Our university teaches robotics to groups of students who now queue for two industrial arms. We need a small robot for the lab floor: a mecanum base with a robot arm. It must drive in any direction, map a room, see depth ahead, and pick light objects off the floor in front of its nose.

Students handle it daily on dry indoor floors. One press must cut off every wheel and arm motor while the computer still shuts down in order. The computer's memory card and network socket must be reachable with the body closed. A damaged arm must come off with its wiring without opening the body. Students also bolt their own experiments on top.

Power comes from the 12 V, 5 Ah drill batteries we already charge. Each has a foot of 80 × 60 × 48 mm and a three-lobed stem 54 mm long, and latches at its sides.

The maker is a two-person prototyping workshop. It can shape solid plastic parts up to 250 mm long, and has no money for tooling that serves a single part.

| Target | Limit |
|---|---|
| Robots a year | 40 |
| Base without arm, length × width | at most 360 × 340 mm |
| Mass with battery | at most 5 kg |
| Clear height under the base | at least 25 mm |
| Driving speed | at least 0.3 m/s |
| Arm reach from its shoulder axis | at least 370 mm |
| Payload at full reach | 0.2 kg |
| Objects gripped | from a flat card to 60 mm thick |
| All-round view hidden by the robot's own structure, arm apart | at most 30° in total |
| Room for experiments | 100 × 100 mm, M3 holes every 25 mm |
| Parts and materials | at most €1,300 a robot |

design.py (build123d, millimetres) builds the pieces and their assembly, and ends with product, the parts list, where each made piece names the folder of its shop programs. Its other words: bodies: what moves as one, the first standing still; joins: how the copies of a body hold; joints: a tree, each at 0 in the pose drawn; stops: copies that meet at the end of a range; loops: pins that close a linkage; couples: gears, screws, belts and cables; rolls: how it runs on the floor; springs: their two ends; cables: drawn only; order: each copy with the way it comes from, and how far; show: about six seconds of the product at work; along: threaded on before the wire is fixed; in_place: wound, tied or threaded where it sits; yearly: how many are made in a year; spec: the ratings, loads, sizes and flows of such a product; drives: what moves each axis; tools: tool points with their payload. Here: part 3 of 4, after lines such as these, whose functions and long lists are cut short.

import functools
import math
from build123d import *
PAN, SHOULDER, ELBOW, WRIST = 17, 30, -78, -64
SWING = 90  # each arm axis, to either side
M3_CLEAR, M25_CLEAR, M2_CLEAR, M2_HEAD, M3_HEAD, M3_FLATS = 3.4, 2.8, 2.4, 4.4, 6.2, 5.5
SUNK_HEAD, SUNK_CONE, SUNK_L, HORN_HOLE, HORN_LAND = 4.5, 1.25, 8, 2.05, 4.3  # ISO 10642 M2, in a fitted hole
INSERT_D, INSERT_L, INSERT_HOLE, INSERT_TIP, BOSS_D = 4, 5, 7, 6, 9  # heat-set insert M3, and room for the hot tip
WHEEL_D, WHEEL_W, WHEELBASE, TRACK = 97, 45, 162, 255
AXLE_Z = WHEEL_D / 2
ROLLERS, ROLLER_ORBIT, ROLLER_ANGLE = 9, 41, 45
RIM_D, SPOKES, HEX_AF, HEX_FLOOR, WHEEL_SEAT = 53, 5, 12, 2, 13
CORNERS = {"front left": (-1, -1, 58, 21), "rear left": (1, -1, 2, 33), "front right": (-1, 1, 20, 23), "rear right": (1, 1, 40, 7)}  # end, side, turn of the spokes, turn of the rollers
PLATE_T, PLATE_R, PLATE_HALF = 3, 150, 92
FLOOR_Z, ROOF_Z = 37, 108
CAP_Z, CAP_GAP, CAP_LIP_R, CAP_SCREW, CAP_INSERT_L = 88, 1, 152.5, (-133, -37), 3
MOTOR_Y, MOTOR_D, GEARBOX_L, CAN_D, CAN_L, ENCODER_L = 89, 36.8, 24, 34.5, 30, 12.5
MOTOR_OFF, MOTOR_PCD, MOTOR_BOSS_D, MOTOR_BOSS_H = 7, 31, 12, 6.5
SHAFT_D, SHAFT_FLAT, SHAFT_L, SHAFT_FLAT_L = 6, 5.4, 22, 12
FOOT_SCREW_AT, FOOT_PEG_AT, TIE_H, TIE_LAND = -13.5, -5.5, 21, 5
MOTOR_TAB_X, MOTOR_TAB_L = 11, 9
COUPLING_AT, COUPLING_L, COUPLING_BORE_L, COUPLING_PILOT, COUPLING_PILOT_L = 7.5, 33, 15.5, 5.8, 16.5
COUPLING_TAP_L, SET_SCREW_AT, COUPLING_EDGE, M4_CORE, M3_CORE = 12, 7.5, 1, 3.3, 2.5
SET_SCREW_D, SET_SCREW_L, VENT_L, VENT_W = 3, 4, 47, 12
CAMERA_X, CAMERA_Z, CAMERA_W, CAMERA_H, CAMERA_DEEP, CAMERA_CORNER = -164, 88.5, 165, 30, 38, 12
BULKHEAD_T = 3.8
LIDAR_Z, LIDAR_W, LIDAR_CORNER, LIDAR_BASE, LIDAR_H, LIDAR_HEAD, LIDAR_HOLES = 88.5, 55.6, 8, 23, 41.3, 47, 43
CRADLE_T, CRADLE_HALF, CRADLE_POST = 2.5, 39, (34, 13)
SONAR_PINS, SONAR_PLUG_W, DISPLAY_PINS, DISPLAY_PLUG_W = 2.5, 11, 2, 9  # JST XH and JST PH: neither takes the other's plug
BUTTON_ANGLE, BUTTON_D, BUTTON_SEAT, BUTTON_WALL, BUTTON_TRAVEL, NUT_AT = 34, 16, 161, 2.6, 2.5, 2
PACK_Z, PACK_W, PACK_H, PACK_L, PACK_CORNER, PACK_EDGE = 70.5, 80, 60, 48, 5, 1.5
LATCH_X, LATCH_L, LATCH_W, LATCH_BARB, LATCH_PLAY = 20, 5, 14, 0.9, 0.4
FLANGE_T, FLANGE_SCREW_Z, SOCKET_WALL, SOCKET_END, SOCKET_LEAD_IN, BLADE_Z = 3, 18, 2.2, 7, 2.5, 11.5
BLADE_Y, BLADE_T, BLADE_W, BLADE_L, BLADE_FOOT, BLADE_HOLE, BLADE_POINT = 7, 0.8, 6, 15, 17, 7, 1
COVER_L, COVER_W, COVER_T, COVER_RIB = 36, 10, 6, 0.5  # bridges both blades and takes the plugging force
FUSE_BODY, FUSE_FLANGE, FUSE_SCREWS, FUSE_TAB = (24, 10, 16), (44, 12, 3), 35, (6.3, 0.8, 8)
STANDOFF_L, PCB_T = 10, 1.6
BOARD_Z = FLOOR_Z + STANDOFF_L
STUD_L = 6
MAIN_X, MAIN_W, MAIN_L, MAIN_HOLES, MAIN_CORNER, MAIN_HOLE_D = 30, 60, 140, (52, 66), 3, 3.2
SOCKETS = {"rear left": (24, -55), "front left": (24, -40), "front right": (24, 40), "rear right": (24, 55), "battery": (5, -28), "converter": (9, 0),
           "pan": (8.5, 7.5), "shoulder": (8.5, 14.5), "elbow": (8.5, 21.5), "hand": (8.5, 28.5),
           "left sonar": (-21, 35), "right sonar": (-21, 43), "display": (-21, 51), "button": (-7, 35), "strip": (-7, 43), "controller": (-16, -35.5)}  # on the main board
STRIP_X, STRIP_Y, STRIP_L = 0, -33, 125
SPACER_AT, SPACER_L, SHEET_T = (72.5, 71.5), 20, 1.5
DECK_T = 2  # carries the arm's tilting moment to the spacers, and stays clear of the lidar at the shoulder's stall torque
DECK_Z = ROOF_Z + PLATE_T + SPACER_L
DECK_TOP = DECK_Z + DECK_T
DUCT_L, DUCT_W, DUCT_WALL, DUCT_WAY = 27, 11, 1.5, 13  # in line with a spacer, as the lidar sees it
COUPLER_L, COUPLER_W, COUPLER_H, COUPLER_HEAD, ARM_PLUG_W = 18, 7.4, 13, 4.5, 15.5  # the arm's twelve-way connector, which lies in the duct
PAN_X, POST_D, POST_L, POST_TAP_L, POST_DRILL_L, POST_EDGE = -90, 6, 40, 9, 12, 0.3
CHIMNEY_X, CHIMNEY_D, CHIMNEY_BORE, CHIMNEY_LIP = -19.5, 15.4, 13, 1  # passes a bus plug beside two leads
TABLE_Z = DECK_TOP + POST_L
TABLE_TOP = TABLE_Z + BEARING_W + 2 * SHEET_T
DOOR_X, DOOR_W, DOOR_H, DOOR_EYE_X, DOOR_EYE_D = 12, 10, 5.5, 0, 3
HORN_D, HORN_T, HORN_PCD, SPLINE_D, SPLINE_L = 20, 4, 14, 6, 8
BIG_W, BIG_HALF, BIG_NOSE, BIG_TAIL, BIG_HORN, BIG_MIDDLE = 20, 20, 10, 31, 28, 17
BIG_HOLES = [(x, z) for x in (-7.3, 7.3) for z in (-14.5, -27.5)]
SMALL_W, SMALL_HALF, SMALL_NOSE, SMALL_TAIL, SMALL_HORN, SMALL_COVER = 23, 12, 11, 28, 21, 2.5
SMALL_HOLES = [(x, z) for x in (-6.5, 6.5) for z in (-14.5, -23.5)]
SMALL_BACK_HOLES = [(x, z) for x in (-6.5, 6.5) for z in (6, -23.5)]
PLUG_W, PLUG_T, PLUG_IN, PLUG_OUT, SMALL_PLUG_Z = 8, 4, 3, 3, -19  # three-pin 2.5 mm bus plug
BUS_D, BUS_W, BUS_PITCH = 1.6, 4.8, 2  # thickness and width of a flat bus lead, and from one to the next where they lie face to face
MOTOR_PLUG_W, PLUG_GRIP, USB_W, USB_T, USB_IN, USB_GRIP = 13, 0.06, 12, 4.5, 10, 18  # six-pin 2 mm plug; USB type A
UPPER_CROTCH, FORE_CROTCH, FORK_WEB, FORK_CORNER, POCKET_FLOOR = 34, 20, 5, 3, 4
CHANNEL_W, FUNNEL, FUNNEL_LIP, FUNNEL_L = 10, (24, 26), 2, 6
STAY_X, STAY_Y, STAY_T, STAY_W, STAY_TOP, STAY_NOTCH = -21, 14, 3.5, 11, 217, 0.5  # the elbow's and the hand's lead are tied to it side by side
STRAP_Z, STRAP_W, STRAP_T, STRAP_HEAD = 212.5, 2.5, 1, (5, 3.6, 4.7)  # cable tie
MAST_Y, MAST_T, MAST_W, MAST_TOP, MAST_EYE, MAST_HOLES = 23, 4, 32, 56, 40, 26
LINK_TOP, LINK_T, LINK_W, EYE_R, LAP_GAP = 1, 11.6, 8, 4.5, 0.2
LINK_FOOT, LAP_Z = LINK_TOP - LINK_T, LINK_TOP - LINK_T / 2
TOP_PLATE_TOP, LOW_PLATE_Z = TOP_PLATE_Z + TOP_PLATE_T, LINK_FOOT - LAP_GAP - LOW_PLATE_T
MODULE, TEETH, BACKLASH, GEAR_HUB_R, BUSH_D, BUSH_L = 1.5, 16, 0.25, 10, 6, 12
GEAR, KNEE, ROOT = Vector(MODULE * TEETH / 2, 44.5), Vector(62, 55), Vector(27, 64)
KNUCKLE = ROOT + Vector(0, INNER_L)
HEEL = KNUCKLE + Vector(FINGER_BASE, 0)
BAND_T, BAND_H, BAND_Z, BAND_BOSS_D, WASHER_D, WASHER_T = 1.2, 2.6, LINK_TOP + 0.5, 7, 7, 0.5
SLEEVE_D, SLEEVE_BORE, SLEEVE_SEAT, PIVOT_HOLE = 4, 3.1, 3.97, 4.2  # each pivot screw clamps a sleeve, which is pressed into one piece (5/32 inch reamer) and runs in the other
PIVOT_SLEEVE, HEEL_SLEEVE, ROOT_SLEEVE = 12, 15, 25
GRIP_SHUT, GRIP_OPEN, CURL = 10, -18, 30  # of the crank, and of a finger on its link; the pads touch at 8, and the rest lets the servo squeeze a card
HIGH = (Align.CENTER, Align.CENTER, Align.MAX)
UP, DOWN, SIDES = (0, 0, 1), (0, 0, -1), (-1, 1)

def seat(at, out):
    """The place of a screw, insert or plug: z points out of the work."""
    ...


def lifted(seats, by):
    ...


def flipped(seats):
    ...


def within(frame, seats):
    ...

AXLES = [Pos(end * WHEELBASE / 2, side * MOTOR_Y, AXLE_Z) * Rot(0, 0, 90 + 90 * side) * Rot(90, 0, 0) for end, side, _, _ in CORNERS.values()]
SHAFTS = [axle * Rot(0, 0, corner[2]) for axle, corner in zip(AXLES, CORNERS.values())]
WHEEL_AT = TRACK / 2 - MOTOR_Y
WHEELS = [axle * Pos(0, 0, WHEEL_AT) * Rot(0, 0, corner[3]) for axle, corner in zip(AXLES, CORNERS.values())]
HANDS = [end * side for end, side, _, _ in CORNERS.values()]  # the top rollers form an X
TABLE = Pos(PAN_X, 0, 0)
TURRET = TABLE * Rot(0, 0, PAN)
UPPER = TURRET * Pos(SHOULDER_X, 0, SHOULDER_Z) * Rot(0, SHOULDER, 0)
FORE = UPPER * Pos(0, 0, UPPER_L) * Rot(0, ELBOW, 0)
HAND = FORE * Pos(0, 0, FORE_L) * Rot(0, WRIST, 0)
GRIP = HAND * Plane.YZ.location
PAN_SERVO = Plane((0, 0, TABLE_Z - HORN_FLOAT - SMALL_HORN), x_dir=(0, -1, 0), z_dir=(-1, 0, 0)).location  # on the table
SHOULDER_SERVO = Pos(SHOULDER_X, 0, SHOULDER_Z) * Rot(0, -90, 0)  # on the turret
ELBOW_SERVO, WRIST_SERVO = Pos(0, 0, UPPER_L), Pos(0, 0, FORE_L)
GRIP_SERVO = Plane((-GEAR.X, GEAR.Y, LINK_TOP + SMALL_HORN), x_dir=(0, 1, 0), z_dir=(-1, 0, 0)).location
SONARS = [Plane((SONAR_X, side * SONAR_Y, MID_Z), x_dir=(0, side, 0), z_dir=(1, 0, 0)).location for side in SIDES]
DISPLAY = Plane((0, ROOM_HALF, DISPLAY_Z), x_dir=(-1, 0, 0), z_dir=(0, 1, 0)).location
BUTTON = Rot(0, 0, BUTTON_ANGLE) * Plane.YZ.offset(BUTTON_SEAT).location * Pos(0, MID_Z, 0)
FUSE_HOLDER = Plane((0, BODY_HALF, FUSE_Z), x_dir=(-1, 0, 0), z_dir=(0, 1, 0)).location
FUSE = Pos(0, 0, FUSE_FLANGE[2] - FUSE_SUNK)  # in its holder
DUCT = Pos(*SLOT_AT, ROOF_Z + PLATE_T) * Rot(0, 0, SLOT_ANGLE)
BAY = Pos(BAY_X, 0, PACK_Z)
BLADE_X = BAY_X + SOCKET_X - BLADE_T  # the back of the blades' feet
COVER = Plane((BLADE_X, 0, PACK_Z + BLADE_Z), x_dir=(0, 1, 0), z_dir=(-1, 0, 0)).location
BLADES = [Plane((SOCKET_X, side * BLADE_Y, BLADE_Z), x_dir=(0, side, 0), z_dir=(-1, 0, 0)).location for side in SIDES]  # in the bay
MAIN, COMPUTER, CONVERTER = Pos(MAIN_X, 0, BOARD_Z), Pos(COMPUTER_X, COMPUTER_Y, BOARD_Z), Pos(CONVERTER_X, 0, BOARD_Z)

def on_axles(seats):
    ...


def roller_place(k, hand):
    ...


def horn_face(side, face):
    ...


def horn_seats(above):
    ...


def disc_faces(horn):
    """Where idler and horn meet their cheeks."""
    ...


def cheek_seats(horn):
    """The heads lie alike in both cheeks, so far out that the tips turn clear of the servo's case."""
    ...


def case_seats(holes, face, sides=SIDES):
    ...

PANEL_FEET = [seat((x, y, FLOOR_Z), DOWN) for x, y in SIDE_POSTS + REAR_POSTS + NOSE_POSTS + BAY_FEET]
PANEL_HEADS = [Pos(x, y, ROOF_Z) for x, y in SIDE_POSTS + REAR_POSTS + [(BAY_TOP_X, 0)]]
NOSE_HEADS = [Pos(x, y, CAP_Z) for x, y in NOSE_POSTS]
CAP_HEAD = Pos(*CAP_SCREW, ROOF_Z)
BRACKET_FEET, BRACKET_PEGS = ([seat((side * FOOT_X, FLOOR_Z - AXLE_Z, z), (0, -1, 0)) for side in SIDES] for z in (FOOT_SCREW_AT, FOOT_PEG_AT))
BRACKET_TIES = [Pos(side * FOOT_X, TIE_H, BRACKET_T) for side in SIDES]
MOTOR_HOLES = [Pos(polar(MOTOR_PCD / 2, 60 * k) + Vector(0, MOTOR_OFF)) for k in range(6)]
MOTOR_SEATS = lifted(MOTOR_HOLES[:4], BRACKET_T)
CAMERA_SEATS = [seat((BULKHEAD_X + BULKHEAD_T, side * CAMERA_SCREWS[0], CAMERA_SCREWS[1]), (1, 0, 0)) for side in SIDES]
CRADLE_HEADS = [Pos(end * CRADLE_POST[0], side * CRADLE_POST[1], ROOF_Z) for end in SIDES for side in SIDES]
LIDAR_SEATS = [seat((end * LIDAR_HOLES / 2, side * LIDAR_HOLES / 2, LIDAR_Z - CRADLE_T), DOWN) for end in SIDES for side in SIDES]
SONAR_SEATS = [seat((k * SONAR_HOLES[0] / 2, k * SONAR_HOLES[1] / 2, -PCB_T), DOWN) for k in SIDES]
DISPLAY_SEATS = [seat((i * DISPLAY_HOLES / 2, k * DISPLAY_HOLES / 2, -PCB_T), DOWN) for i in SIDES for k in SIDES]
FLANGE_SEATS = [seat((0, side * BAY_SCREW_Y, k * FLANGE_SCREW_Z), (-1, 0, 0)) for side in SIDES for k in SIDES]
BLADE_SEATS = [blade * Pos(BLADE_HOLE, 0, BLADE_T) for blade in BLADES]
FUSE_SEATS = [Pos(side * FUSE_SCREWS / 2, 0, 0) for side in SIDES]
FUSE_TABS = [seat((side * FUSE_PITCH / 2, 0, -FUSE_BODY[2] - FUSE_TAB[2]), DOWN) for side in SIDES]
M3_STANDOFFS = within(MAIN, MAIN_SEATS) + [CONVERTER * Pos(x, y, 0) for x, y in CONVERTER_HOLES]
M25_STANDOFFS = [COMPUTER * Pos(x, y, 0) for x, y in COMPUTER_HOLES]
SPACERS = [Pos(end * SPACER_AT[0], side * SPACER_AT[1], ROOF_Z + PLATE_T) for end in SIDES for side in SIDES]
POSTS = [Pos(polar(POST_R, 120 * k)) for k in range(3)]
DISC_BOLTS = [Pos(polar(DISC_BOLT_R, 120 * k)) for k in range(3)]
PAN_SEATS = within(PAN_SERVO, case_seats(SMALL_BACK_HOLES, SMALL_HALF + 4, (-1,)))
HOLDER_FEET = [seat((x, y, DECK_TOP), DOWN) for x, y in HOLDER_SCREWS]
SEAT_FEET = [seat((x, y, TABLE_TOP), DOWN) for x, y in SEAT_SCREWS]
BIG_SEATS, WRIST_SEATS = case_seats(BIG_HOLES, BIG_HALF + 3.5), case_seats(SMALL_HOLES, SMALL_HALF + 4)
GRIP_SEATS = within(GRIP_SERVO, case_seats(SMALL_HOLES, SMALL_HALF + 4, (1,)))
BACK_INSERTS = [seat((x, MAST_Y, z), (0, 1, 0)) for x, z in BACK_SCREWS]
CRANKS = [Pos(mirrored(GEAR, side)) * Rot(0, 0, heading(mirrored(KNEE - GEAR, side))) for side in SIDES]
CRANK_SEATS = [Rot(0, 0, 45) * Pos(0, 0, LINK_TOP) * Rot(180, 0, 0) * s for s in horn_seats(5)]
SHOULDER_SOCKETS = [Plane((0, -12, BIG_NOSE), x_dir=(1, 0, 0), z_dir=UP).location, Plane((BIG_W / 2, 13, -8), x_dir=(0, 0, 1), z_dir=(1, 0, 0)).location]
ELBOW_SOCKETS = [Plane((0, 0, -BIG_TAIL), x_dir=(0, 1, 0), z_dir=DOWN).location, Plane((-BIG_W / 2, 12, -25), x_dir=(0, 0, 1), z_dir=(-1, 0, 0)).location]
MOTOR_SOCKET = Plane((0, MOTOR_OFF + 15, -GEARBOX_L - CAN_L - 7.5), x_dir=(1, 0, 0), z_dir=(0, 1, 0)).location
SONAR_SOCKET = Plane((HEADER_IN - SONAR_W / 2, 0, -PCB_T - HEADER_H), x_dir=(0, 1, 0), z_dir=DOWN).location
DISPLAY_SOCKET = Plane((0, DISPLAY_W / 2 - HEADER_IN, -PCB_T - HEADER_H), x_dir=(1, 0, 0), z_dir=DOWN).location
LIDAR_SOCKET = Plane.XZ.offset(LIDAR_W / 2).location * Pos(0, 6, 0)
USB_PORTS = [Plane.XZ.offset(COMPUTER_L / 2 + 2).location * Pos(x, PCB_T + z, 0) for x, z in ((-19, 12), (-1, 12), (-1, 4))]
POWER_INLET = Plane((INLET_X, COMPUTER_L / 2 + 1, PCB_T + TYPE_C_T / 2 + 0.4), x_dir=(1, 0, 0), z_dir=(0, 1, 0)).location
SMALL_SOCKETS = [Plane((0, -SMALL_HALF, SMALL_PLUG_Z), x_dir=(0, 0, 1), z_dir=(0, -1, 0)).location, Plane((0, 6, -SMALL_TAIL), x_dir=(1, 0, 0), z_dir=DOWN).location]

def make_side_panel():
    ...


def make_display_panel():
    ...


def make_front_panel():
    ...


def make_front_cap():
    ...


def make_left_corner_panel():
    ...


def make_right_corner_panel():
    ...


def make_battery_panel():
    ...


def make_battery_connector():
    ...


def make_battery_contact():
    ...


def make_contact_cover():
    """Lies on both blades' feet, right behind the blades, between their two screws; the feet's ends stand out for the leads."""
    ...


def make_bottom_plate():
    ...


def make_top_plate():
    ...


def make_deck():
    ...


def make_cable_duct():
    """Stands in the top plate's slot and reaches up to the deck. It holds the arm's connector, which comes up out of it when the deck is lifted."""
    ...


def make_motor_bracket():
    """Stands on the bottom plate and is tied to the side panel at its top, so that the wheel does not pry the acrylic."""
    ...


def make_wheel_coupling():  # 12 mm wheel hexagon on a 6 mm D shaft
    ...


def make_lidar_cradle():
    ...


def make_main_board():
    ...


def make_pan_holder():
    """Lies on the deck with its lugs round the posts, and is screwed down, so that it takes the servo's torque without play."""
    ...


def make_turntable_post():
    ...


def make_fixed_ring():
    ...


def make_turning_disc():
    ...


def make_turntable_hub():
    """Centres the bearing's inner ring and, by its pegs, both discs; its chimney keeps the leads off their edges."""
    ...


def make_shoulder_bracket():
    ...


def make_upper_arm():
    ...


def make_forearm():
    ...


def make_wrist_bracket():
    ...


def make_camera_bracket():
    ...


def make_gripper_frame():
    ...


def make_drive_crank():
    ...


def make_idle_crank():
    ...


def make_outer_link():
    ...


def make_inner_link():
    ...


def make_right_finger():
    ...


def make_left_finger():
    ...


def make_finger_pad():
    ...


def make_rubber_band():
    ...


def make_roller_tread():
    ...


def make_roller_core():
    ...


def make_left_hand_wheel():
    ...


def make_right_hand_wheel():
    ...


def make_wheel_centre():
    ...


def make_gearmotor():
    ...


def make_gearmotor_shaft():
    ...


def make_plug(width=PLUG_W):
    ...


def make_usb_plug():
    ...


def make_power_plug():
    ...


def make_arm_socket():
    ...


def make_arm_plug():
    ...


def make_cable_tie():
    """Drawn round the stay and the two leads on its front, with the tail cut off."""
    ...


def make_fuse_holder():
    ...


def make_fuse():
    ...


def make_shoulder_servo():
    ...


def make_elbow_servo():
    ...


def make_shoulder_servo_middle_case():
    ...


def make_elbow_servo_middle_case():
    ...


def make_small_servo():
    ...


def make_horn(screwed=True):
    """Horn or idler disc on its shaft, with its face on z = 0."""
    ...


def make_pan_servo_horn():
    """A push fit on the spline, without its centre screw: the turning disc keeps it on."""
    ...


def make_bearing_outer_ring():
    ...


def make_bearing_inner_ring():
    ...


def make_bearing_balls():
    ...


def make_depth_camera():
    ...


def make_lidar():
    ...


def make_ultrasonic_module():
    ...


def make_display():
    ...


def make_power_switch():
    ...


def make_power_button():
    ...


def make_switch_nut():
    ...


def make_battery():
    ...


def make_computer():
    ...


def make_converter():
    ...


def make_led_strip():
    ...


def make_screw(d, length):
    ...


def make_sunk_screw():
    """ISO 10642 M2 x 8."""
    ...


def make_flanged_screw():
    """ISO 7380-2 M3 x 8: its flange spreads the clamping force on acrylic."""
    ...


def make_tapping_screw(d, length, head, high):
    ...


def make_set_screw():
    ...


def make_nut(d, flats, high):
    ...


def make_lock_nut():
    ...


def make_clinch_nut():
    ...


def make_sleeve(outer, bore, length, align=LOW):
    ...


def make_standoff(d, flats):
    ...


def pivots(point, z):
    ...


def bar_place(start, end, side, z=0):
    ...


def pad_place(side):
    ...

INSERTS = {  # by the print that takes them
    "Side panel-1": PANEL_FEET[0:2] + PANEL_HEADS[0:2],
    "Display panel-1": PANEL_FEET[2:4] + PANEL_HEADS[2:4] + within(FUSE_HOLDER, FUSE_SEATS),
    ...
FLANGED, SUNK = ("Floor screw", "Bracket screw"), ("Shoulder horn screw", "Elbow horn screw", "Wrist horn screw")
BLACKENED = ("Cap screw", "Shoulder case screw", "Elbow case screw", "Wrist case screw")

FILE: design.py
SCREWS = {  # ISO 4762, but for the flanged and the countersunk ones: thread, length, seats
    "Floor screw": (3, 8, lifted(PANEL_FEET, PLATE_T)),
    "Roof screw": (3, 8, lifted(PANEL_HEADS, PLATE_T)),
    "Nose screw": (3, 30, lifted(NOSE_HEADS, ROOF_Z + PLATE_T - CAP_Z)),
    "Cap screw": (3, 6, lifted([CAP_HEAD], PLATE_T)),
    "Bracket screw": (3, 8, on_axles(lifted(BRACKET_FEET, PLATE_T))),
    "Tie screw": (3, 10, on_axles(lifted(BRACKET_TIES, TIE_LAND))),
    "Motor screw": (3, 6, on_axles(MOTOR_SEATS)),
    "Wheel screw": (4, 20, lifted(SHAFTS, WHEEL_AT + WHEEL_SEAT)),
    "Camera screw": (3, 8, CAMERA_SEATS),
    "Cradle screw": (3, 8, lifted(CRADLE_HEADS, PLATE_T)),
    "Lidar screw": (2.5, 6, LIDAR_SEATS),
    "Connector screw": (3, 8, within(BAY, lifted(FLANGE_SEATS, FLANGE_T))),
    "Fuse holder screw": (3, 8, within(FUSE_HOLDER, lifted(FUSE_SEATS, FUSE_FLANGE[2]))),
    "Board screw": (3, 6, lifted(M3_STANDOFFS, PCB_T)),
    "Computer screw": (2.5, 6, lifted(M25_STANDOFFS, PCB_T)),
    "Spacer screw": (3, 8, lifted(flipped(SPACERS), PLATE_T)),
    "Deck screw": (3, 8, lifted(SPACERS, SPACER_L + DECK_T)),
    "Post screw": (3, 8, flipped(within(TABLE, lifted(POSTS, DECK_Z)))),
    "Holder screw": (3, 6, within(TABLE, lifted(HOLDER_FEET, DECK_T))),
    "Pan case screw": (2, 8, within(TABLE, PAN_SEATS)),
    "Pan horn screw": (2, 5, within(TURRET, horn_seats(TABLE_Z + SHEET_T))),
    "Ring screw": (3, 20, within(TABLE, lifted(POSTS, TABLE_TOP))),
    "Disc screw": (3, 16, within(TURRET, lifted(DISC_BOLTS, TABLE_TOP))),
    "Seat screw": (3, 6, within(TURRET, lifted(SEAT_FEET, SHEET_T))),
    "Shoulder case screw": (2, 8, within(TURRET * SHOULDER_SERVO, BIG_SEATS)),
    "Shoulder horn screw": (2, SUNK_L, within(UPPER, cheek_seats(BIG_HORN))),
    "Elbow case screw": (2, 8, within(UPPER * ELBOW_SERVO, BIG_SEATS)),
    "Elbow horn screw": (2, SUNK_L, within(FORE, cheek_seats(BIG_HORN))),
    "Wrist case screw": (2, 8, within(FORE * WRIST_SERVO, WRIST_SEATS)),
    "Wrist horn screw": (2, SUNK_L, within(HAND, cheek_seats(SMALL_HORN))),
    "Frame screw": (3, 10, within(GRIP, lifted(BACK_INSERTS, MAST_T + 2))),
    "Gripper case screw": (2, 8, within(GRIP, GRIP_SEATS)),
    "Crank screw": (2, 8, within(GRIP * CRANKS[0], CRANK_SEATS)),
    "Gear pivot screw": (3, 20, flipped(pivots(GEAR, LOW_PLATE_Z)[1:])),
    "Root pivot screw": (3, 30, pivots(ROOT, TOP_PLATE_TOP)),
    "Knee pivot screw": (3, 18, pivots(KNEE, LINK_FOOT + PIVOT_SLEEVE)),
    "Knuckle pivot screw": (3, 18, pivots(KNUCKLE, LINK_FOOT + PIVOT_SLEEVE)),
    "Heel pivot screw": (3, 22, pivots(HEEL, LINK_FOOT + HEEL_SLEEVE + WASHER_T)),
}

SEATS = {name: seats for name, (_, _, seats) in SCREWS.items()} | {
    "Insert": [s for seats in INSERTS.values() for s in seats],
    "Short insert": [CAP_HEAD],
    "Tapping screw": within(BAY, lifted(BLADE_SEATS, COVER_T)),
    "Module screw": [sonar * s for sonar in SONARS for s in SONAR_SEATS] + within(DISPLAY, DISPLAY_SEATS),
    "Standoff nut": lifted(flipped(M3_STANDOFFS), STANDOFF_L + PLATE_T),
    "Small standoff nut": lifted(flipped(M25_STANDOFFS), STANDOFF_L + PLATE_T),
    "Clinch nut": flipped(within(TURRET, lifted(DISC_BOLTS, TABLE_Z))),
    "Set screw": [shaft * seat((0, SHAFT_FLAT - SHAFT_D / 2 + SET_SCREW_L, COUPLING_AT + SET_SCREW_AT), (0, 1, 0)) for shaft in SHAFTS],
    "Lock nut": flipped(pivots(ROOT, TOP_PLATE_TOP - ROOT_SLEEVE) + pivots(KNEE, LINK_FOOT) + pivots(KNUCKLE, LINK_FOOT) + pivots(HEEL, LINK_FOOT)),
    "Bus plug": [TABLE * PAN_SERVO * SMALL_SOCKETS[1], TURRET * SHOULDER_SERVO * SHOULDER_SOCKETS[0], UPPER * ELBOW_SERVO * ELBOW_SOCKETS[0],
                 *within(FORE * WRIST_SERVO, SMALL_SOCKETS), GRIP * GRIP_SERVO * SMALL_SOCKETS[0]],
    "Motor plug": on_axles([MOTOR_SOCKET]),
    "Header plug": [sonar * SONAR_SOCKET for sonar in SONARS],
    "Display plug": [DISPLAY * DISPLAY_SOCKET],
    "Sensor plug": [Pos(0, 0, LIDAR_Z) * LIDAR_SOCKET],
    "USB plug": within(COMPUTER, USB_PORTS),
    "Power plug": [COMPUTER * POWER_INLET],
    "Arm plug": [DUCT * Pos(0, 0, DUCT_WALL + COUPLER_H)],
    "Fuse": [FUSE_HOLDER * FUSE],
}
ROLLER_PLACES = [wheel * roller_place(k, hand) for wheel, hand in zip(WHEELS, HANDS) for k in range(ROLLERS)]


def fitted(name, piece=None):
    piece = piece or make_screw(*SCREWS[name][:2])
    return [s * piece for s in SEATS[name]]


def copied(places, piece):
    return [place * piece for place in places]


if __name__ == "__main__":
    horn, small_servo, sunk_screw, flanged_screw = make_horn(), make_small_servo(), make_sunk_screw(), make_flanged_screw()
    assembly = Compound(children=[
        Pos(0, 0, FLOOR_Z - PLATE_T) * make_bottom_plate(),  # Bottom plate-1
        Pos(0, 0, ROOF_Z) * make_top_plate(),  # Top plate-1
        Pos(0, 0, DECK_Z) * make_deck(),  # Deck-1
        Pos() * make_side_panel(),  # Side panel-1
        Pos() * make_display_panel(),  # Display panel-1
        Pos() * make_front_panel(),  # Front panel-1
        Pos() * make_front_cap(),  # Front cap-1
        Pos() * make_left_corner_panel(),  # Left corner panel-1
        Pos() * make_right_corner_panel(),  # Right corner panel-1
        Pos() * make_battery_panel(),  # Battery panel-1
        BAY * make_battery_connector(),  # Battery connector-1
        *copied(within(BAY, BLADES), make_battery_contact()),  # Battery contact
        COVER * make_contact_cover(),  # Contact cover-1
        BAY * Pos(LATCH_PLAY, 0, 0) * make_battery(),  # Battery-1
        FUSE_HOLDER * make_fuse_holder(),  # Fuse holder-1
        *fitted("Fuse", make_fuse()),  # Fuse
        *copied(AXLES, make_motor_bracket()),  # Motor bracket
        *copied(AXLES, make_gearmotor()),  # Gearmotor
        *copied(SHAFTS, make_gearmotor_shaft()),  # Gearmotor shaft
        *copied(lifted(SHAFTS, COUPLING_AT), make_wheel_coupling()),  # Wheel coupling
        *copied(WHEELS[::3], make_left_hand_wheel()),  # Left-hand wheel
        *copied(WHEELS[1:3], make_right_hand_wheel()),  # Right-hand wheel
        *copied(lifted(SHAFTS, WHEEL_AT), make_wheel_centre()),  # Wheel centre
        *copied(ROLLER_PLACES, make_roller_core()),  # Roller core
        *copied(ROLLER_PLACES, make_roller_tread()),  # Roller tread
        MAIN * make_main_board(),  # Main board-1
        COMPUTER * make_computer(),  # Computer-1
        CONVERTER * make_converter(),  # Converter-1
        *copied(lifted(M3_STANDOFFS, -STANDOFF_L), make_standoff(3, 5.5)),  # Standoff
        *copied(lifted(M25_STANDOFFS, -STANDOFF_L), make_standoff(2.5, 5)),  # Small standoff
        Pos(STRIP_X, STRIP_Y, FLOOR_Z - PLATE_T) * make_led_strip(),  # LED strip-1
        Pos(CAMERA_X, 0, CAMERA_Z) * make_depth_camera(),  # Depth camera-1
        Pos() * make_lidar_cradle(),  # Lidar cradle-1
        Pos(0, 0, LIDAR_Z) * make_lidar(),  # Lidar-1
        *copied(SONARS, make_ultrasonic_module()),  # Ultrasonic module
        DISPLAY * make_display(),  # Display-1
        BUTTON * make_power_switch(),  # Power switch-1
        BUTTON * make_power_button(),  # Power button-1
        BUTTON * Pos(0, 0, NUT_AT - BUTTON_WALL) * make_switch_nut(),  # Switch nut-1
        *copied(SPACERS, make_sleeve(POST_D, 3, SPACER_L)),  # Deck spacer
        DUCT * make_cable_duct(),  # Cable duct-1
        *fitted("Arm plug", make_arm_socket()),  # Arm socket
        *fitted("Arm plug", make_arm_plug()),  # Arm plug
        TABLE * make_pan_holder(),  # Pan holder-1
        *copied(within(TABLE, lifted(POSTS, DECK_TOP)), make_turntable_post()),  # Turntable post
        *copied([TABLE * Pos(0, 0, z) for z in (TABLE_Z, TABLE_TOP - SHEET_T)], make_fixed_ring()),  # Fixed ring
        *copied([TURRET * Pos(0, 0, z) for z in (TABLE_Z, TABLE_TOP - SHEET_T)], make_turning_disc()),  # Turning disc
        TABLE * Pos(0, 0, TABLE_Z + SHEET_T) * make_bearing_outer_ring(),  # Bearing outer ring-1
        TABLE * Pos(0, 0, TABLE_Z + SHEET_T) * make_bearing_balls(),  # Bearing balls-1
        TURRET * Pos(0, 0, TABLE_Z + SHEET_T) * make_bearing_inner_ring(),  # Bearing inner ring-1
        TURRET * Pos(0, 0, TABLE_Z + SHEET_T) * make_turntable_hub(),  # Turntable hub-1
        TURRET * make_shoulder_bracket(),  # Shoulder bracket-1
        TURRET * Pos(STAY_X + (STAY_T - BUS_D) / 2, STAY_Y, STRAP_Z) * make_cable_tie(),  # Cable tie-1
        *copied([TABLE * PAN_SERVO, FORE * WRIST_SERVO, GRIP * GRIP_SERVO], small_servo),  # Small servo
        TURRET * Pos(0, 0, TABLE_Z) * make_pan_servo_horn(),  # Pan servo horn-1
        *copied([HAND * horn_face(1, SMALL_HORN), GRIP * CRANKS[0] * Rot(0, 0, 45) * Pos(0, 0, LINK_TOP) * Rot(180, 0, 0)], horn),  # Small servo horn
        HAND * disc_faces(SMALL_HORN)[0] * horn,  # Small servo idler-1
        TURRET * SHOULDER_SERVO * make_shoulder_servo(),  # Shoulder servo-1
        TURRET * SHOULDER_SERVO * make_shoulder_servo_middle_case(),  # Shoulder servo middle case-1
        UPPER * horn_face(1, BIG_HORN) * horn,  # Shoulder servo horn-1
        UPPER * disc_faces(BIG_HORN)[0] * horn,  # Shoulder servo idler-1
        UPPER * make_upper_arm(),  # Upper arm-1
        UPPER * ELBOW_SERVO * make_elbow_servo(),  # Elbow servo-1
        UPPER * ELBOW_SERVO * make_elbow_servo_middle_case(),  # Elbow servo middle case-1
        FORE * horn_face(1, BIG_HORN) * horn,  # Elbow servo horn-1
        FORE * disc_faces(BIG_HORN)[0] * horn,  # Elbow servo idler-1
        FORE * make_forearm(),  # Forearm-1
        HAND * make_wrist_bracket(),  # Wrist bracket-1
        GRIP * make_camera_bracket(),  # Camera bracket-1
        GRIP * make_gripper_frame(),  # Gripper frame-1
        GRIP * CRANKS[0] * make_drive_crank(),  # Drive crank-1
        GRIP * CRANKS[1] * make_idle_crank(),  # Idle crank-1
        *copied([bar_place(KNEE, HEEL, side) for side in SIDES], make_outer_link()),  # Outer link
        *copied([bar_place(ROOT, KNUCKLE, side) for side in SIDES], make_inner_link()),  # Inner link
        pivots(KNUCKLE, 0)[0] * make_left_finger(),  # Left finger-1
        pivots(KNUCKLE, 0)[1] * make_right_finger(),  # Right finger-1
        *copied([pad_place(side) for side in SIDES], make_finger_pad()),  # Finger pad
        pivots(GEAR, LINK_FOOT - LAP_GAP)[1] * make_sleeve(BUSH_D, 3.2, BUSH_L),  # Gear sleeve-1
        *copied(pivots(ROOT, TOP_PLATE_TOP - ROOT_SLEEVE), make_sleeve(SLEEVE_D, SLEEVE_BORE, ROOT_SLEEVE)),  # Root sleeve
        *copied(pivots(KNEE, LINK_FOOT) + pivots(KNUCKLE, LINK_FOOT), make_sleeve(SLEEVE_D, SLEEVE_BORE, PIVOT_SLEEVE)),  # Pivot sleeve
        *copied(pivots(HEEL, LINK_FOOT), make_sleeve(SLEEVE_D, SLEEVE_BORE, HEEL_SLEEVE)),  # Heel sleeve
        *copied(pivots(HEEL, LINK_FOOT + HEEL_SLEEVE), make_sleeve(WASHER_D, 3.2, WASHER_T)),  # Heel washer
        bar_place(ROOT, HEEL, -1, BAND_Z) * make_rubber_band(),  # Pale rubber band-1
        bar_place(ROOT, HEEL, 1, BAND_Z) * make_rubber_band(),  # Yellow rubber band-1
        *fitted("Bus plug", make_plug()),  # Bus plug
        *fitted("Motor plug", make_plug(MOTOR_PLUG_W)),  # Motor plug
        *fitted("Header plug", make_plug(SONAR_PLUG_W)),  # Header plug
        *fitted("Display plug", make_plug(DISPLAY_PLUG_W)),  # Display plug
        *fitted("Sensor plug", make_plug()),  # Sensor plug
        *fitted("USB plug", make_usb_plug()),  # USB plug
        *fitted("Power plug", make_power_plug()),  # Power plug
        *fitted("Insert", make_sleeve(INSERT_D, 3, INSERT_L, HIGH)),  # Insert
        *fitted("Short insert", make_sleeve(INSERT_D, 3, CAP_INSERT_L, HIGH)),  # Short insert
        *fitted("Tapping screw", make_tapping_screw(2.2, 13, 4.2, 1.8)),  # Tapping screw
        *fitted("Module screw", make_tapping_screw(1.7, 6, 3.2, 1.4)),  # Module screw
        *fitted("Set screw", make_set_screw()),  # Set screw
        *fitted("Lock nut", make_lock_nut()),  # Lock nut
        *fitted("Clinch nut", make_clinch_nut()),  # Clinch nut
        *fitted("Standoff nut", make_nut(3, M3_FLATS, 2.4)),  # Standoff nut
        *fitted("Small standoff nut", make_nut(2.5, 5, 2)),  # Small standoff nut
        *fitted("Floor screw", flanged_screw),  # Floor screw
        *fitted("Roof screw"),  # Roof screw
        *fitted("Nose screw"),  # Nose screw
        *fitted("Cap screw"),  # Cap screw
        *fitted("Bracket screw", flanged_screw),  # Bracket screw
        *fitted("Tie screw"),  # Tie screw
        *fitted("Motor screw"),  # Motor screw
        *fitted("Wheel screw"),  # Wheel screw
        *fitted("Camera screw"),  # Camera screw
        *fitted("Cradle screw"),  # Cradle screw
        *fitted("Lidar screw"),  # Lidar screw
        *fitted("Connector screw"),  # Connector screw
        *fitted("Fuse holder screw"),  # Fuse holder screw
        *fitted("Board screw"),  # Board screw
        *fitted("Computer screw"),  # Computer screw
        *fitted("Spacer screw"),  # Spacer screw
        *fitted("Deck screw"),  # Deck screw
        *fitted("Post screw"),  # Post screw
        *fitted("Holder screw"),  # Holder screw
        *fitted("Pan case screw"),  # Pan case screw
        *fitted("Pan horn screw"),  # Pan horn screw
        *fitted("Ring screw"),  # Ring screw
        *fitted("Disc screw"),  # Disc screw
        *fitted("Seat screw"),  # Seat screw
        *fitted("Shoulder case screw"),  # Shoulder case screw
        *fitted("Shoulder horn screw", sunk_screw),  # Shoulder horn screw
        *fitted("Elbow case screw"),  # Elbow case screw
        *fitted("Elbow horn screw", sunk_screw),  # Elbow horn screw
        *fitted("Wrist case screw"),  # Wrist case screw
        *fitted("Wrist horn screw", sunk_screw),  # Wrist horn screw
        *fitted("Frame screw"),  # Frame screw
        *fitted("Gripper case screw"),  # Gripper case screw
        *fitted("Crank screw"),  # Crank screw
        *fitted("Gear pivot screw"),  # Gear pivot screw
        *fitted("Root pivot screw"),  # Root pivot screw
        *fitted("Knee pivot screw"),  # Knee pivot screw
        *fitted("Knuckle pivot screw"),  # Knuckle pivot screw
        *fitted("Heel pivot screw"),  # Heel pivot screw
    ])


# ---------------------------------------------------------------- the product

def spot(place, x=0, y=0, z=0):
    return [round(v, 3) for v in (place * Pos(x, y, z)).position]


def way(place, x=0, y=0, z=1):
    return [round(v, 5) for v in ((place * Pos(x, y, z)).position - place.position).normalized()]


def some(name, *numbers):
    return [f"{name}-{k}" for k in numbers or range(1, len(SEATS[name]) + 1)]


def inserts(host):
    hosts = [h for h, seats in INSERTS.items() for _ in seats]
    return [f"Insert-{k + 1}" for k, h in enumerate(hosts) if h == host]


def put(copies, toward=UP, travel=80):
    return {"put": [copies] if isinstance(copies, str) else copies, "from": list(toward), "travel": travel}


def steer(copy, *moves):
    """A step whose way in is several straight moves, given from its place outward."""
    return {"put": [copy], "path": [list(move) for move in moves]}


def drive(copies, travel=None):
    """Steps that bring screws, nuts, inserts or plugs in along their own axes."""
    ways = {}
    for copy in copies:
        name, _, k = copy.rpartition("-")
        ways.setdefault(tuple(way(SEATS[name][int(k) - 1])), []).append(copy)
    return [put(group, toward, travel or SCREWS.get(name, (0, 5))[1] + 6) for toward, group in ways.items()]


def start(host):
    return [{"put": [host]}, *drive(inserts(host))]


def aside(name, steps, toward=UP, travel=100):
    return [{"group": name, "steps": steps}, put("@" + name, toward, travel)]


def made(name, material, finish):
    return {name: {"folder": name.lower().replace(" ", "_"), "material": material, "finish": finish}}


def tapped(seats, d, depth):
    return [{"male": False, "d": d, "pitch": {2: 0.4, 2.5: 0.45, 3: 0.5, 4: 0.7}[d], "from": spot(s), "to": spot(s, z=-depth)} for s in seats]


def stud(d, start, end):
    return [tapped([Pos(0, 0, -start)], d, end - start)[0] | {"male": True}]


def unit(bought, material, finish, grams, threads=None):
    return {"bought": bought, "material": material, "finish": finish, "grams": grams} | ({"threads": threads} if threads else {})


def hinge(name, on, moves, place, axis=UP, **more):
    return {"name": name, "type": "hinge", "on": on, "moves": moves, "at": spot(place), "axis": way(place, *axis)} | more


def route(body, place, *points):
    """Points of a lead in a link's frame: x, y, z and its direction there."""
    return [[body, spot(place, *p[:3]), way(place, *p[3:])] for p in points]


def lead(d, finish, *routes):
    return {"d": d, "finish": finish, "through": [point for r in routes for point in r]}


def base(*points):
    return route("frame", Pos(), *points)


def from_board(socket, aside=0, aft=0):
    x, y = SOCKETS[socket]
    return base((MAIN_X + x + aft, y + aside, BOARD_Z + PCB_T + 7, *UP))


def from_plug(name, k, body="frame", out=PLUG_OUT):
    return route(body, SEATS[name][k - 1], (0, 0, out, *UP))


def into_plug(name, k, body="frame", out=PLUG_OUT):
    return route(body, SEATS[name][k - 1], (0, 0, out, *DOWN))


def into_inlet(pole, z=BOARD_Z + 17):
    """A pole of the XT60 socket, 7.2 mm from the other."""
    x, y = SOCKETS["battery"]
    return base((MAIN_X + x + 3.6 * pole, y, z, *DOWN))


def onto_tab(end, side, aft):
    x, y, z = end * WHEELBASE / 2 + aft * MOTOR_TAB_X, side * (MOTOR_Y - GEARBOX_L - CAN_L - MOTOR_TAB_L + 1.5), AXLE_Z + MOTOR_OFF
    return base((x, y, z + 12, *DOWN), (x, y, z + 1.4, *DOWN))


def from_blade(side):
    return base((BLADE_X - 1.5, side * (BLADE_Y + BLADE_FOOT - 2), PACK_Z + BLADE_Z, 0, side, 0))


def onto_fuse(k, toward=DOWN):
    return route("frame", FUSE_HOLDER * FUSE_TABS[k], (0, 0, 0, *toward))


def to_duct(socket, k):
    """The servo leads lie face to face, with a service loop in the nose: it lets the connector up out of its duct, and the roof off the body."""
    step = -BUS_PITCH * k
    return [*from_board(socket), *base((24, SOCKETS[socket][1] - 2, 75 + step, -1, 0, 0), (-20, 14, 79 + step, -1, 0, 0), (-66, 14, 92 + step, -3, 0, 1), (-92, -4, 98 + step, 0, -1, 0), (-66, -20, 92 + step, 3, -1, -1)),
            *route("frame", DUCT, (14 + step, 6, -22 + step, -3, -2, 1), (step + 1, 0, -PLATE_T - 3, *UP), (step + 1, 0, DUCT_WALL, *UP))]


def to_turntable(k):
    """From the arm's plug through the slot in the deck and the tunnel in the pan holder."""
    step, door = -BUS_PITCH * k, PAN_X + DOOR_X + 1.5 * BUS_PITCH
    return [*route("frame", DUCT, (step + 1, 0, DUCT_WALL + COUPLER_H + COUPLER_HEAD, *UP), (step + 1, 0, SPACER_L + DECK_T, *UP), (step - 2, 20, 40, 0, 1, 0)),
            *base(*[(door + step, side * 15, DECK_TOP + DOOR_H / 2, 0, 1, 0) for side in SIDES])]


def through_chimney(k, x, y):
    """Round the far side of the pan servo, with slack for the turret's swing, and up through the hub."""
    step = BUS_PITCH * k
    return [*base((-88, 34 - step, 146, -2, 0, 1), (-106 + step, 18, 156, -1, -2, 1)), *route("turret", TURRET, *[(CHIMNEY_X + x, y, z, *UP) for z in (TABLE_Z - 1, TABLE_TOP)])]


def past_shoulder(side):
    """Two leads side by side: up the stay, under its tie, and in a loop across the servo's nose into the fork's funnel.
    The loop is just long enough for the backward swing, which draws it out flat on the servo and keeps it within the funnel's width."""
    x, step = STAY_X - BUS_D / 2, side * BUS_W / 2
    return [*route("turret", TURRET, (x - 2, STAY_Y / 2 + step / 2, 196, 0, 1, 2), *[(x, STAY_Y + step, STRAP_Z + rise, *UP) for rise in (-4, 2)],
                   (-14 + step / 2, 9 + step, 222, 3, -4, 0), (-8 + step, -6 + step / 4, 222 + step / 4, 1, -4, 1), (-2 + step / 2, -13 + step, 230 + step / 4, 2, 0, 3)),
            *route("upper arm", UPPER, (-4, step - 6, UPPER_CROTCH, 0, 4, 3), (-2, step, UPPER_CROTCH + FUNNEL_LIP + FUNNEL_L, *UP))]


SHEATH, RED = "black rubber", "#c0281e rubber"
BLUE, GREY, DARK, BLACK = "#1535d8 plastic", "#7b848e plastic", "#4b4a4f plastic", "#232326 plastic"
WHEEL = "mecanum wheel 97 mm, nine rollers, 12 mm hexagon"
GEARMOTOR = "gear motor 37 mm, 12 V, 70:1, 150 rpm, stall 0.96 N m at 5 A, Hall encoder"
SMALL, ORANGE, GREEN = (f"serial bus servo 12 V, stall {torque} N m at {amps} A" for torque, amps in ((1.2, 1.5), (4.4, 3), (3.4, 3)))
BEARING, SWITCH = "thin section bearing 60 x 78 x 10, radial, 11.4 kN", "panel push button 16 mm, latching, flush, 3 A"
HORN_THREADS, BIG_THREADS = tapped(horn_seats(0), 2, HORN_T), tapped(case_seats(BIG_HOLES, BIG_HALF), 2, 5.5)
WHEEL_BODIES = ["Left-hand wheel-1", "Right-hand wheel-1", "Right-hand wheel-2", "Left-hand wheel-2"]
WHEEL_NAMES = [corner + " wheel" for corner in CORNERS]
ROLLERS_OF = [range(ROLLERS * k + 1, ROLLERS * (k + 1) + 1) for k in range(4)]
HALVES, BANDS = ("left", "right"), ("Pale rubber band-1", "Yellow rubber band-1")
STRAIGHT = {f"{half} curl": 0 for half in HALVES}  # the rubber bands hold the fingers on their stops
FORWARD, RAISED = way(GRIP, 0, 1, 0), way(GRIP)

product = {
    "name": "Mecanum base with robot arm",
    "yearly": 40,
    "pieces": {
        **made("Bottom plate", "acrylic", "clear"), **made("Top plate", "acrylic", "clear"), **made("Deck", "aluminium 5052-H32", "plain aluminium"),
        **made("Side panel", "PETG", BLUE), **made("Display panel", "PETG", BLUE),
        **made("Front panel", "PETG", GREY), **made("Front cap", "PETG", GREY), **made("Battery panel", "PETG", GREY),
        **made("Left corner panel", "PETG", GREY), **made("Right corner panel", "PETG", GREY),
        **made("Battery connector", "PETG", BLACK), **made("Battery contact", "brass C260", "tin"), **made("Contact cover", "PETG", BLACK), **made("Cable duct", "PETG", "#555b63 plastic"),
        **made("Motor bracket", "PA12", BLACK), **made("Wheel coupling", "brass C360", "brass"), **made("Lidar cradle", "PETG", BLACK),
        **made("Main board", "FR4", "green plastic"), **made("Pan holder", "PETG", BLACK), **made("Turntable post", "aluminium 6061-T6", "plain aluminium"),
        **made("Fixed ring", "aluminium 5052-H32", "plain aluminium"), **made("Turning disc", "aluminium 5052-H32", "plain aluminium"),
        **made("Turntable hub", "PA12", BLACK), **made("Shoulder bracket", "PETG", BLACK),
        **made("Upper arm", "PETG", DARK), **made("Forearm", "PETG", DARK), **made("Wrist bracket", "PETG", DARK),
        **made("Camera bracket", "PETG", DARK), **made("Gripper frame", "PETG", DARK), **made("Drive crank", "PETG", DARK), **made("Idle crank", "PETG", DARK),
        **made("Outer link", "PETG", DARK), **made("Inner link", "PETG", DARK), **made("Left finger", "PETG", DARK), **made("Right finger", "PETG", DARK),
        **made("Finger pad", "rubber NR", "#19b4f0 rubber"),
        "Battery": unit("lithium-ion drill battery 12 V 5 Ah, 3S2P stem pack, 40 A, with a thermistor on its own protection board", "ABS", BLACK, 400),
        "Fuse holder": unit("panel holder for an ATO blade fuse, 32 V 30 A, with two 6.3 mm tabs", "PA6", BLACK, 8),
        "Fuse": unit("blade fuse ATO 25 A 32 V, ISO 8820-3", "PA6", "#e8e2cf plastic", 1.4),
        "Gearmotor": unit(GEARMOTOR, "steel", "zinc steel", 195, tapped(MOTOR_HOLES, 3, 3.5)),
        "Gearmotor shaft": unit(GEARMOTOR, "steel", "steel", 7),
        "Left-hand wheel": unit(WHEEL, "ABS", "#141416 plastic", 55),
        "Right-hand wheel": unit(WHEEL, "ABS", "#141416 plastic", 55),
        "Wheel centre": unit(WHEEL, "ABS", "#b4b4b8 plastic", 25),
        "Roller core": unit(WHEEL, "acetal (POM)", "white plastic", 2),
        "Roller tread": unit(WHEEL, "rubber", "#3c3c3f rubber", 4.5),
        "Computer": unit("single-board computer 89 x 56, 5 V 3 A, with USB-C power inlet, heat sink and microSD card", "FR4", "#1d4f9c plastic", 60),
        "Converter": unit("step-down converter module 12 V to 5 V 5 A", "FR4", "#1d4f9c plastic", 20),
        "Standoff": unit("male-female hexagon standoff M3 x 10 + 6, 5.5 across flats, brass", "brass", "brass", 2.23, stud(3, 0.75, STUD_L) + tapped([Pos(0, 0, STANDOFF_L)], 3, 6)),
        "Small standoff": unit("male-female hexagon standoff M2.5 x 10 + 6, 5 across flats, brass", "brass", "brass", 1.87, stud(2.5, 0.675, STUD_L) + tapped([Pos(0, 0, STANDOFF_L)], 2.5, 5)),
        "LED strip": unit("self-adhesive colour LED strip 12 V 2 W, 125 mm", "polyimide", "white plastic", 4),
        "Depth camera": unit("USB depth camera 165 x 30 x 38, 5 V 2.4 W", "ABS", "#302f30 plastic", 300, tapped(within(Pos(-CAMERA_X - BULKHEAD_T, 0, -CAMERA_Z), CAMERA_SEATS), 3, 6)),
        "Lidar": unit("2D lidar 55.6 x 55.6 x 41.3, USB, 5 V 1.2 W", "PC", "#141416 plastic", 110, tapped(within(Pos(0, 0, CRADLE_T - LIDAR_Z), LIDAR_SEATS), 2.5, 5)),
        "Ultrasonic module": unit("ultrasonic distance module HC-SR04, 5 V 15 mA, with a keyed JST XH socket", "FR4", "plain aluminium", 9),
        "Display": unit("OLED display module 0.96 inch, I2C, 3.3 V 20 mA, with a keyed JST PH socket", "FR4", "#141416 plastic", 4),
        "Power switch": unit(SWITCH, "stainless steel 304", "stainless steel", 13.7, [{"male": True, "d": BUTTON_D, "pitch": 1, "from": [0, 0, 0], "to": [0, 0, -15]}]),
        "Power button": unit(SWITCH, "stainless steel 304", "stainless steel", 2.3),
        "Switch nut": unit(SWITCH, "nickel brass", "nickel", 2.4, [{"male": False, "d": BUTTON_D, "pitch": 1, "from": [0, 0, -NUT_AT], "to": [0, 0, -NUT_AT - 3]}]),
        "Deck spacer": unit("aluminium round spacer M3 x 20, threaded, outside 6", "aluminium", "plain aluminium", 1.2, tapped([Pos(0, 0, SPACER_L)], 3, SPACER_L)),
        "Bearing outer ring": unit(BEARING, "bearing steel", "ground steel", 48.6),
        "Bearing inner ring": unit(BEARING, "bearing steel", "ground steel", 42.7),
        "Bearing balls": unit(BEARING, "steel balls in a cage", "steel", 11.9),
        "Small servo": unit(SMALL, "PA6-GF30", "#303032 plastic", 36, tapped(case_seats(SMALL_HOLES, SMALL_HALF) + case_seats(SMALL_BACK_HOLES[::2], SMALL_HALF, (-1,)), 2, 5.5)),
        "Pan servo horn": unit(SMALL, "aluminium", BLACK, 3, HORN_THREADS),
        "Small servo horn": unit(SMALL, "aluminium", BLACK, 3, HORN_THREADS),
        "Small servo idler": unit(SMALL, "aluminium", BLACK, 3, HORN_THREADS),
        "Shoulder servo": unit(ORANGE, "PA6-GF30", "#303032 plastic", 52, BIG_THREADS),
        "Shoulder servo middle case": unit(ORANGE, "aluminium", "#d2640a paint", 9),
        "Shoulder servo horn": unit(ORANGE, "aluminium", BLACK, 3, HORN_THREADS),
        "Shoulder servo idler": unit(ORANGE, "aluminium", BLACK, 3, HORN_THREADS),
        "Elbow servo": unit(GREEN, "PA6-GF30", "#303032 plastic", 52, BIG_THREADS),
        "Elbow servo middle case": unit(GREEN, "aluminium", "#46b678 paint", 9),
        "Elbow servo horn": unit(GREEN, "aluminium", BLACK, 3, HORN_THREADS),
        "Elbow servo idler": unit(GREEN, "aluminium", BLACK, 3, HORN_THREADS),
        "Gear sleeve": unit("aluminium round spacer M3 x 12, plain, outside 6", "aluminium", "plain aluminium", 0.7),
        **{name: unit(f"brass spacer tube {SLEEVE_D} x {SLEEVE_BORE} x {length}", "brass", "brass", grams)
           for name, length, grams in (("Root sleeve", ROOT_SLEEVE, 1.07), ("Pivot sleeve", PIVOT_SLEEVE, 0.51), ("Heel sleeve", HEEL_SLEEVE, 0.64))},
        "Pale rubber band": unit("rubber band 1.2 x 2.6, 30 mm flat length, natural", "rubber NR", "#f1ead8 rubber", 0.3),
        "Yellow rubber band": unit("rubber band 1.2 x 2.6, 30 mm flat length, yellow", "rubber NR", "#f0cd4a rubber", 0.3),
        "Bus plug": unit("keyed three-pin plug 2.5 mm, 3 A, of a servo bus lead", "PA6", "white plastic", 0.2),
        "Motor plug": unit("keyed six-way plug 2 mm of an encoder lead, with four contacts fitted", "PA6", "white plastic", 0.3),
        "Header plug": unit("keyed four-pin plug JST XH 2.5 mm of an ultrasonic module's lead", "PA6", "white plastic", 0.3),
        "Display plug": unit("keyed four-pin plug JST PH 2 mm of the display's lead", "PA6", "white plastic", 0.2),

        "Power plug": unit("moulded type C plug, 5 A, of the computer's supply lead", "PVC", BLACK, 3),
        "Arm socket": unit("keyed twelve-way in-line socket 2.5 mm, 5 A a contact, of the base's servo leads", "PA6", BLACK, 2),
        "Arm plug": unit("keyed twelve-way in-line plug 2.5 mm, 5 A a contact, of the arm's servo leads", "PA6", BLACK, 1.5),
        "Cable tie": unit("nylon tie 2.5 mm, drawn flat round two servo leads", "PA6", BLACK, 0.2),
        "Sensor plug": unit("keyed four-pin plug 2 mm of the lidar's lead", "PA6", "white plastic", 0.2),
        "USB plug": unit("moulded type A plug of a USB lead", "PVC", BLACK, 4),
        "Insert": {"bought": "INSERT M3x5"}, "Short insert": {"bought": "INSERT M3x3"}, "Set screw": {"bought": "ISO4026 M3x4"},
        "Tapping screw": {"bought": "TAPPING 2.2x13"}, "Module screw": {"bought": "TAPPING 1.7x6"},
        "Heel washer": {"bought": "ISO7089 M3"}, "Lock nut": {"bought": "ISO10511 M3"}, "Clinch nut": {"bought": "CLINCH M3"},
        "Standoff nut": {"bought": "ISO4032 M3"}, "Small standoff nut": {"bought": "ISO4032 M2.5"},
        **{name: {"bought": f"ISO4762 M{d}x{length}", "finish": "blackened steel" if name in BLACKENED else "stainless steel"} for name, (d, length, _) in SCREWS.items() if name not in FLANGED + SUNK},
        **{name: {"bought": f"ISO10642 M2x{SUNK_L}", "finish": "blackened steel"} for name in SUNK},
        **{name: unit("flanged button head screw ISO 7380-2 M3 x 8", "stainless steel 304", "stainless steel", 0.75, stud(3, 0, 8)) for name in FLANGED},
    },
    "bodies": {
        "frame": ["Bottom plate-1"],  # with all that is not named below; the turntable's balls and cage run at half the turret's speed
        "power button": ["Power button-1"],
        **{name: [WHEEL_BODIES[k], *(f"{piece}-{k + 1}" for piece in ("Wheel centre", "Wheel coupling", "Gearmotor shaft", "Set screw", "Wheel screw"))] for k, name in enumerate(WHEEL_NAMES)},
        **{f"roller {k}": [f"Roller core-{k}", f"Roller tread-{k}"] for numbers in ROLLERS_OF for k in numbers},
        "turret": ["Turning disc-1", "Turning disc-2", "Bearing inner ring-1", "Turntable hub-1", "Pan servo horn-1", "Shoulder bracket-1", "Shoulder servo-1", "Shoulder servo middle case-1",
                   *some("Pan horn screw"), *some("Disc screw"), *some("Clinch nut"), *some("Seat screw"), *some("Shoulder case screw"), *inserts("Shoulder bracket-1"), "Bus plug-2", "Cable tie-1"],
        "upper arm": ["Upper arm-1", "Shoulder servo horn-1", "Shoulder servo idler-1", "Elbow servo-1", "Elbow servo middle case-1", *some("Shoulder horn screw"), *some("Elbow case screw"), "Bus plug-3"],
        "forearm": ["Forearm-1", "Elbow servo horn-1", "Elbow servo idler-1", "Small servo-2", *some("Elbow horn screw"), *some("Wrist case screw"), *some("Bus plug", 4, 5)],
        "hand": ["Wrist bracket-1", "Small servo horn-1", "Small servo idler-1", "Camera bracket-1", "Gripper frame-1", "Small servo-3", "Bus plug-6", "Gear sleeve-1", "Root sleeve-1", "Root sleeve-2", *some("Wrist horn screw"),
                 *some("Frame screw"), *some("Gripper case screw"), *some("Gear pivot screw"), *some("Root pivot screw"), *some("Lock nut", 1, 2), *inserts("Wrist bracket-1"), *inserts("Gripper frame-1")],
        "left crank": ["Drive crank-1", "Small servo horn-2", "Pivot sleeve-1", "Knee pivot screw-1", "Lock nut-3", *some("Crank screw")],
        "right crank": ["Idle crank-1", "Pivot sleeve-2", "Knee pivot screw-2", "Lock nut-4"],
        **{f"{half} outer link": [f"Outer link-{k}"] for k, half in enumerate(HALVES, 1)},
        "left inner link": ["Inner link-1", "Pale rubber band-1"],
        "right inner link": ["Inner link-2", "Yellow rubber band-1"],
        **{f"{half} finger": [f"{half.title()} finger-1", f"Finger pad-{k}", f"Knuckle pivot screw-{k}", f"Heel pivot screw-{k}", f"Pivot sleeve-{2 + k}", f"Heel sleeve-{k}", f"Heel washer-{k}",
                              *some("Lock nut", 4 + k, 6 + k)] for k, half in enumerate(HALVES, 1)},
    },
    "joins": [
        *[[insert, host, "press"] for host in INSERTS for insert in inserts(host)], ["Short insert-1", "Front cap-1", "press"],  # knurled, and melted in with a hot tip
        *[[nut, "Turning disc-1", "press"] for nut in some("Clinch nut")],
        *[[sleeve, host, "press"] for k, (half, crank) in enumerate(zip(HALVES, ("Drive crank-1", "Idle crank-1")), 1) for sleeve, host in (
            (f"Root sleeve-{k}", "Gripper frame-1"), (f"Pivot sleeve-{k}", crank), (f"Pivot sleeve-{2 + k}", f"{half.title()} finger-1"), (f"Heel sleeve-{k}", f"{half.title()} finger-1"))],
        *[[plug, servo, "press"] for plug, servo in zip(some("Bus plug"), ("Small servo-1", "Shoulder servo-1", "Elbow servo middle case-1", "Small servo-2", "Small servo-2", "Small servo-3"))],
        *[[f"Motor plug-{k}", f"Gearmotor-{k}", "press"] for k in range(1, 5)], *[[plug, "Computer-1", "press"] for plug in some("USB plug")],
        *[[plug, sensor, "press"] for plug, sensor in zip(some("Header plug") + some("Display plug") + some("Sensor plug"), ("Ultrasonic module-1", "Ultrasonic module-2", "Display-1", "Lidar-1"))],
        ["Power plug-1", "Computer-1", "press"], ["Arm plug-1", "Arm socket-1", "press"], ["Fuse-1", "Fuse holder-1", "press"], ["Cable tie-1", "Shoulder bracket-1", "tie"],
        ["Finger pad-1", "Left finger-1", "glue"], ["Finger pad-2", "Right finger-1", "glue"], ["LED strip-1", "Bottom plate-1", "glue"], ["Battery-1", "Battery panel-1", "snap"],  # the pack is drawn back against its latches
    ],
    "joints": [
        hinge("pan", "frame", "turret", TURRET * Pos(0, 0, TABLE_Z), range=[-SWING - PAN, SWING - PAN]),
        hinge("shoulder", "turret", "upper arm", UPPER, (0, 1, 0), range=[-SWING - SHOULDER, SWING - SHOULDER]),
        hinge("elbow", "upper arm", "forearm", FORE, (0, 1, 0), range=[-SWING - ELBOW, SWING - ELBOW]),
        hinge("wrist", "forearm", "hand", HAND, (0, 1, 0), range=[-SWING - WRIST, SWING - WRIST]),
        hinge("grip", "hand", "left crank", pivots(GEAR, 0)[0], DOWN, range=[GRIP_OPEN, GRIP_SHUT], after=STRAIGHT),
        hinge("idle gear", "hand", "right crank", pivots(GEAR, 0)[1], DOWN),
        *[joint for k, half in enumerate(HALVES) for joint in (
            hinge(f"{half} knee", f"{half} crank", f"{half} outer link", pivots(KNEE, LAP_Z)[k]),
            hinge(f"{half} root", "hand", f"{half} inner link", pivots(ROOT, LAP_Z)[k]),
            hinge(f"{half} curl", f"{half} inner link", f"{half} finger", pivots(KNUCKLE, LAP_Z)[k], (0, 0, SIDES[k]), range=[0, CURL]))],
        *[hinge(name, "frame", name, axle * Pos(0, 0, WHEEL_AT), (0, 0, -corner[1])) for name, axle, corner in zip(WHEEL_NAMES, AXLES, CORNERS.values())],
        *[hinge(f"roller {k}", name, f"roller {k}", ROLLER_PLACES[k - 1]) for name, numbers in zip(WHEEL_NAMES, ROLLERS_OF) for k in numbers],
        {"name": "power", "type": "slide", "on": "frame", "moves": "power button", "at": spot(BUTTON), "axis": way(BUTTON, z=-1), "range": [0, BUTTON_TRAVEL - 0.1]},
    ],
    "couples": [{"follows": "idle gear", "drive": "grip", "ratio": -1, "between": ["Idle crank-1", "Drive crank-1"]}],
    "loops": [{"between": [f"{half} outer link", f"{half} finger"], "at": spot(pivots(HEEL, LAP_Z)[k]), "axis": RAISED} for k, half in enumerate(HALVES)],
    "stops": [{"joint": f"{half} curl", "at": 0, "between": [f"{half.title()} finger-1", f"Inner link-{k}"]} for k, half in enumerate(HALVES, 1)],
    "springs": [{"copy": band, "from": ["hand", spot(pivots(ROOT, BAND_Z + BAND_H / 2)[k])], "to": [f"{HALVES[k]} finger", spot(pivots(HEEL, BAND_Z + BAND_H / 2)[k])]}
                for k, band in enumerate(BANDS)],
    # With its wheels driven against each other the base also moves sideways and turns on the spot
    "rolls": {"along": [-1, 0, 0], "wheels": [[name, *(f"Roller tread-{k}" for k in numbers)] for name, numbers in zip(WHEEL_NAMES, ROLLERS_OF)]},
    "drives": [  # servos: half the stall torque steadily; wheels: the bridges limit the current to 3.5 A
        {"joint": "pan", "by": ["Small servo-1", "Pan servo horn-1"], "rated": 0.6, "peak": 1.2, "speed": 300, "brake": False},
        {"joint": "shoulder", "by": ["Shoulder servo-1", "Shoulder servo horn-1"], "rated": 2.2, "peak": 4.4, "speed": 330, "brake": False},
        {"joint": "elbow", "by": ["Elbow servo-1", "Elbow servo horn-1"], "rated": 1.7, "peak": 3.4, "speed": 330, "brake": False},
        {"joint": "wrist", "by": ["Small servo-2", "Small servo horn-1"], "rated": 0.6, "peak": 1.2, "speed": 300, "brake": False},
        {"joint": "grip", "by": ["Small servo-3", "Small servo horn-2"], "rated": 0.6, "peak": 1.2, "speed": 300, "brake": False},
        *[{"joint": name, "by": [f"Gearmotor-{k}", f"Gearmotor shaft-{k}"], "rated": 0.24, "peak": 0.67, "speed": 900, "brake": False} for k, name in enumerate(WHEEL_NAMES, 1)],
    ],
    "tools": [{"on": "Gripper frame-1", "at": spot(GRIP, 0, KNUCKLE.Y + 20, LAP_Z), "payload_kg": 0.2}],
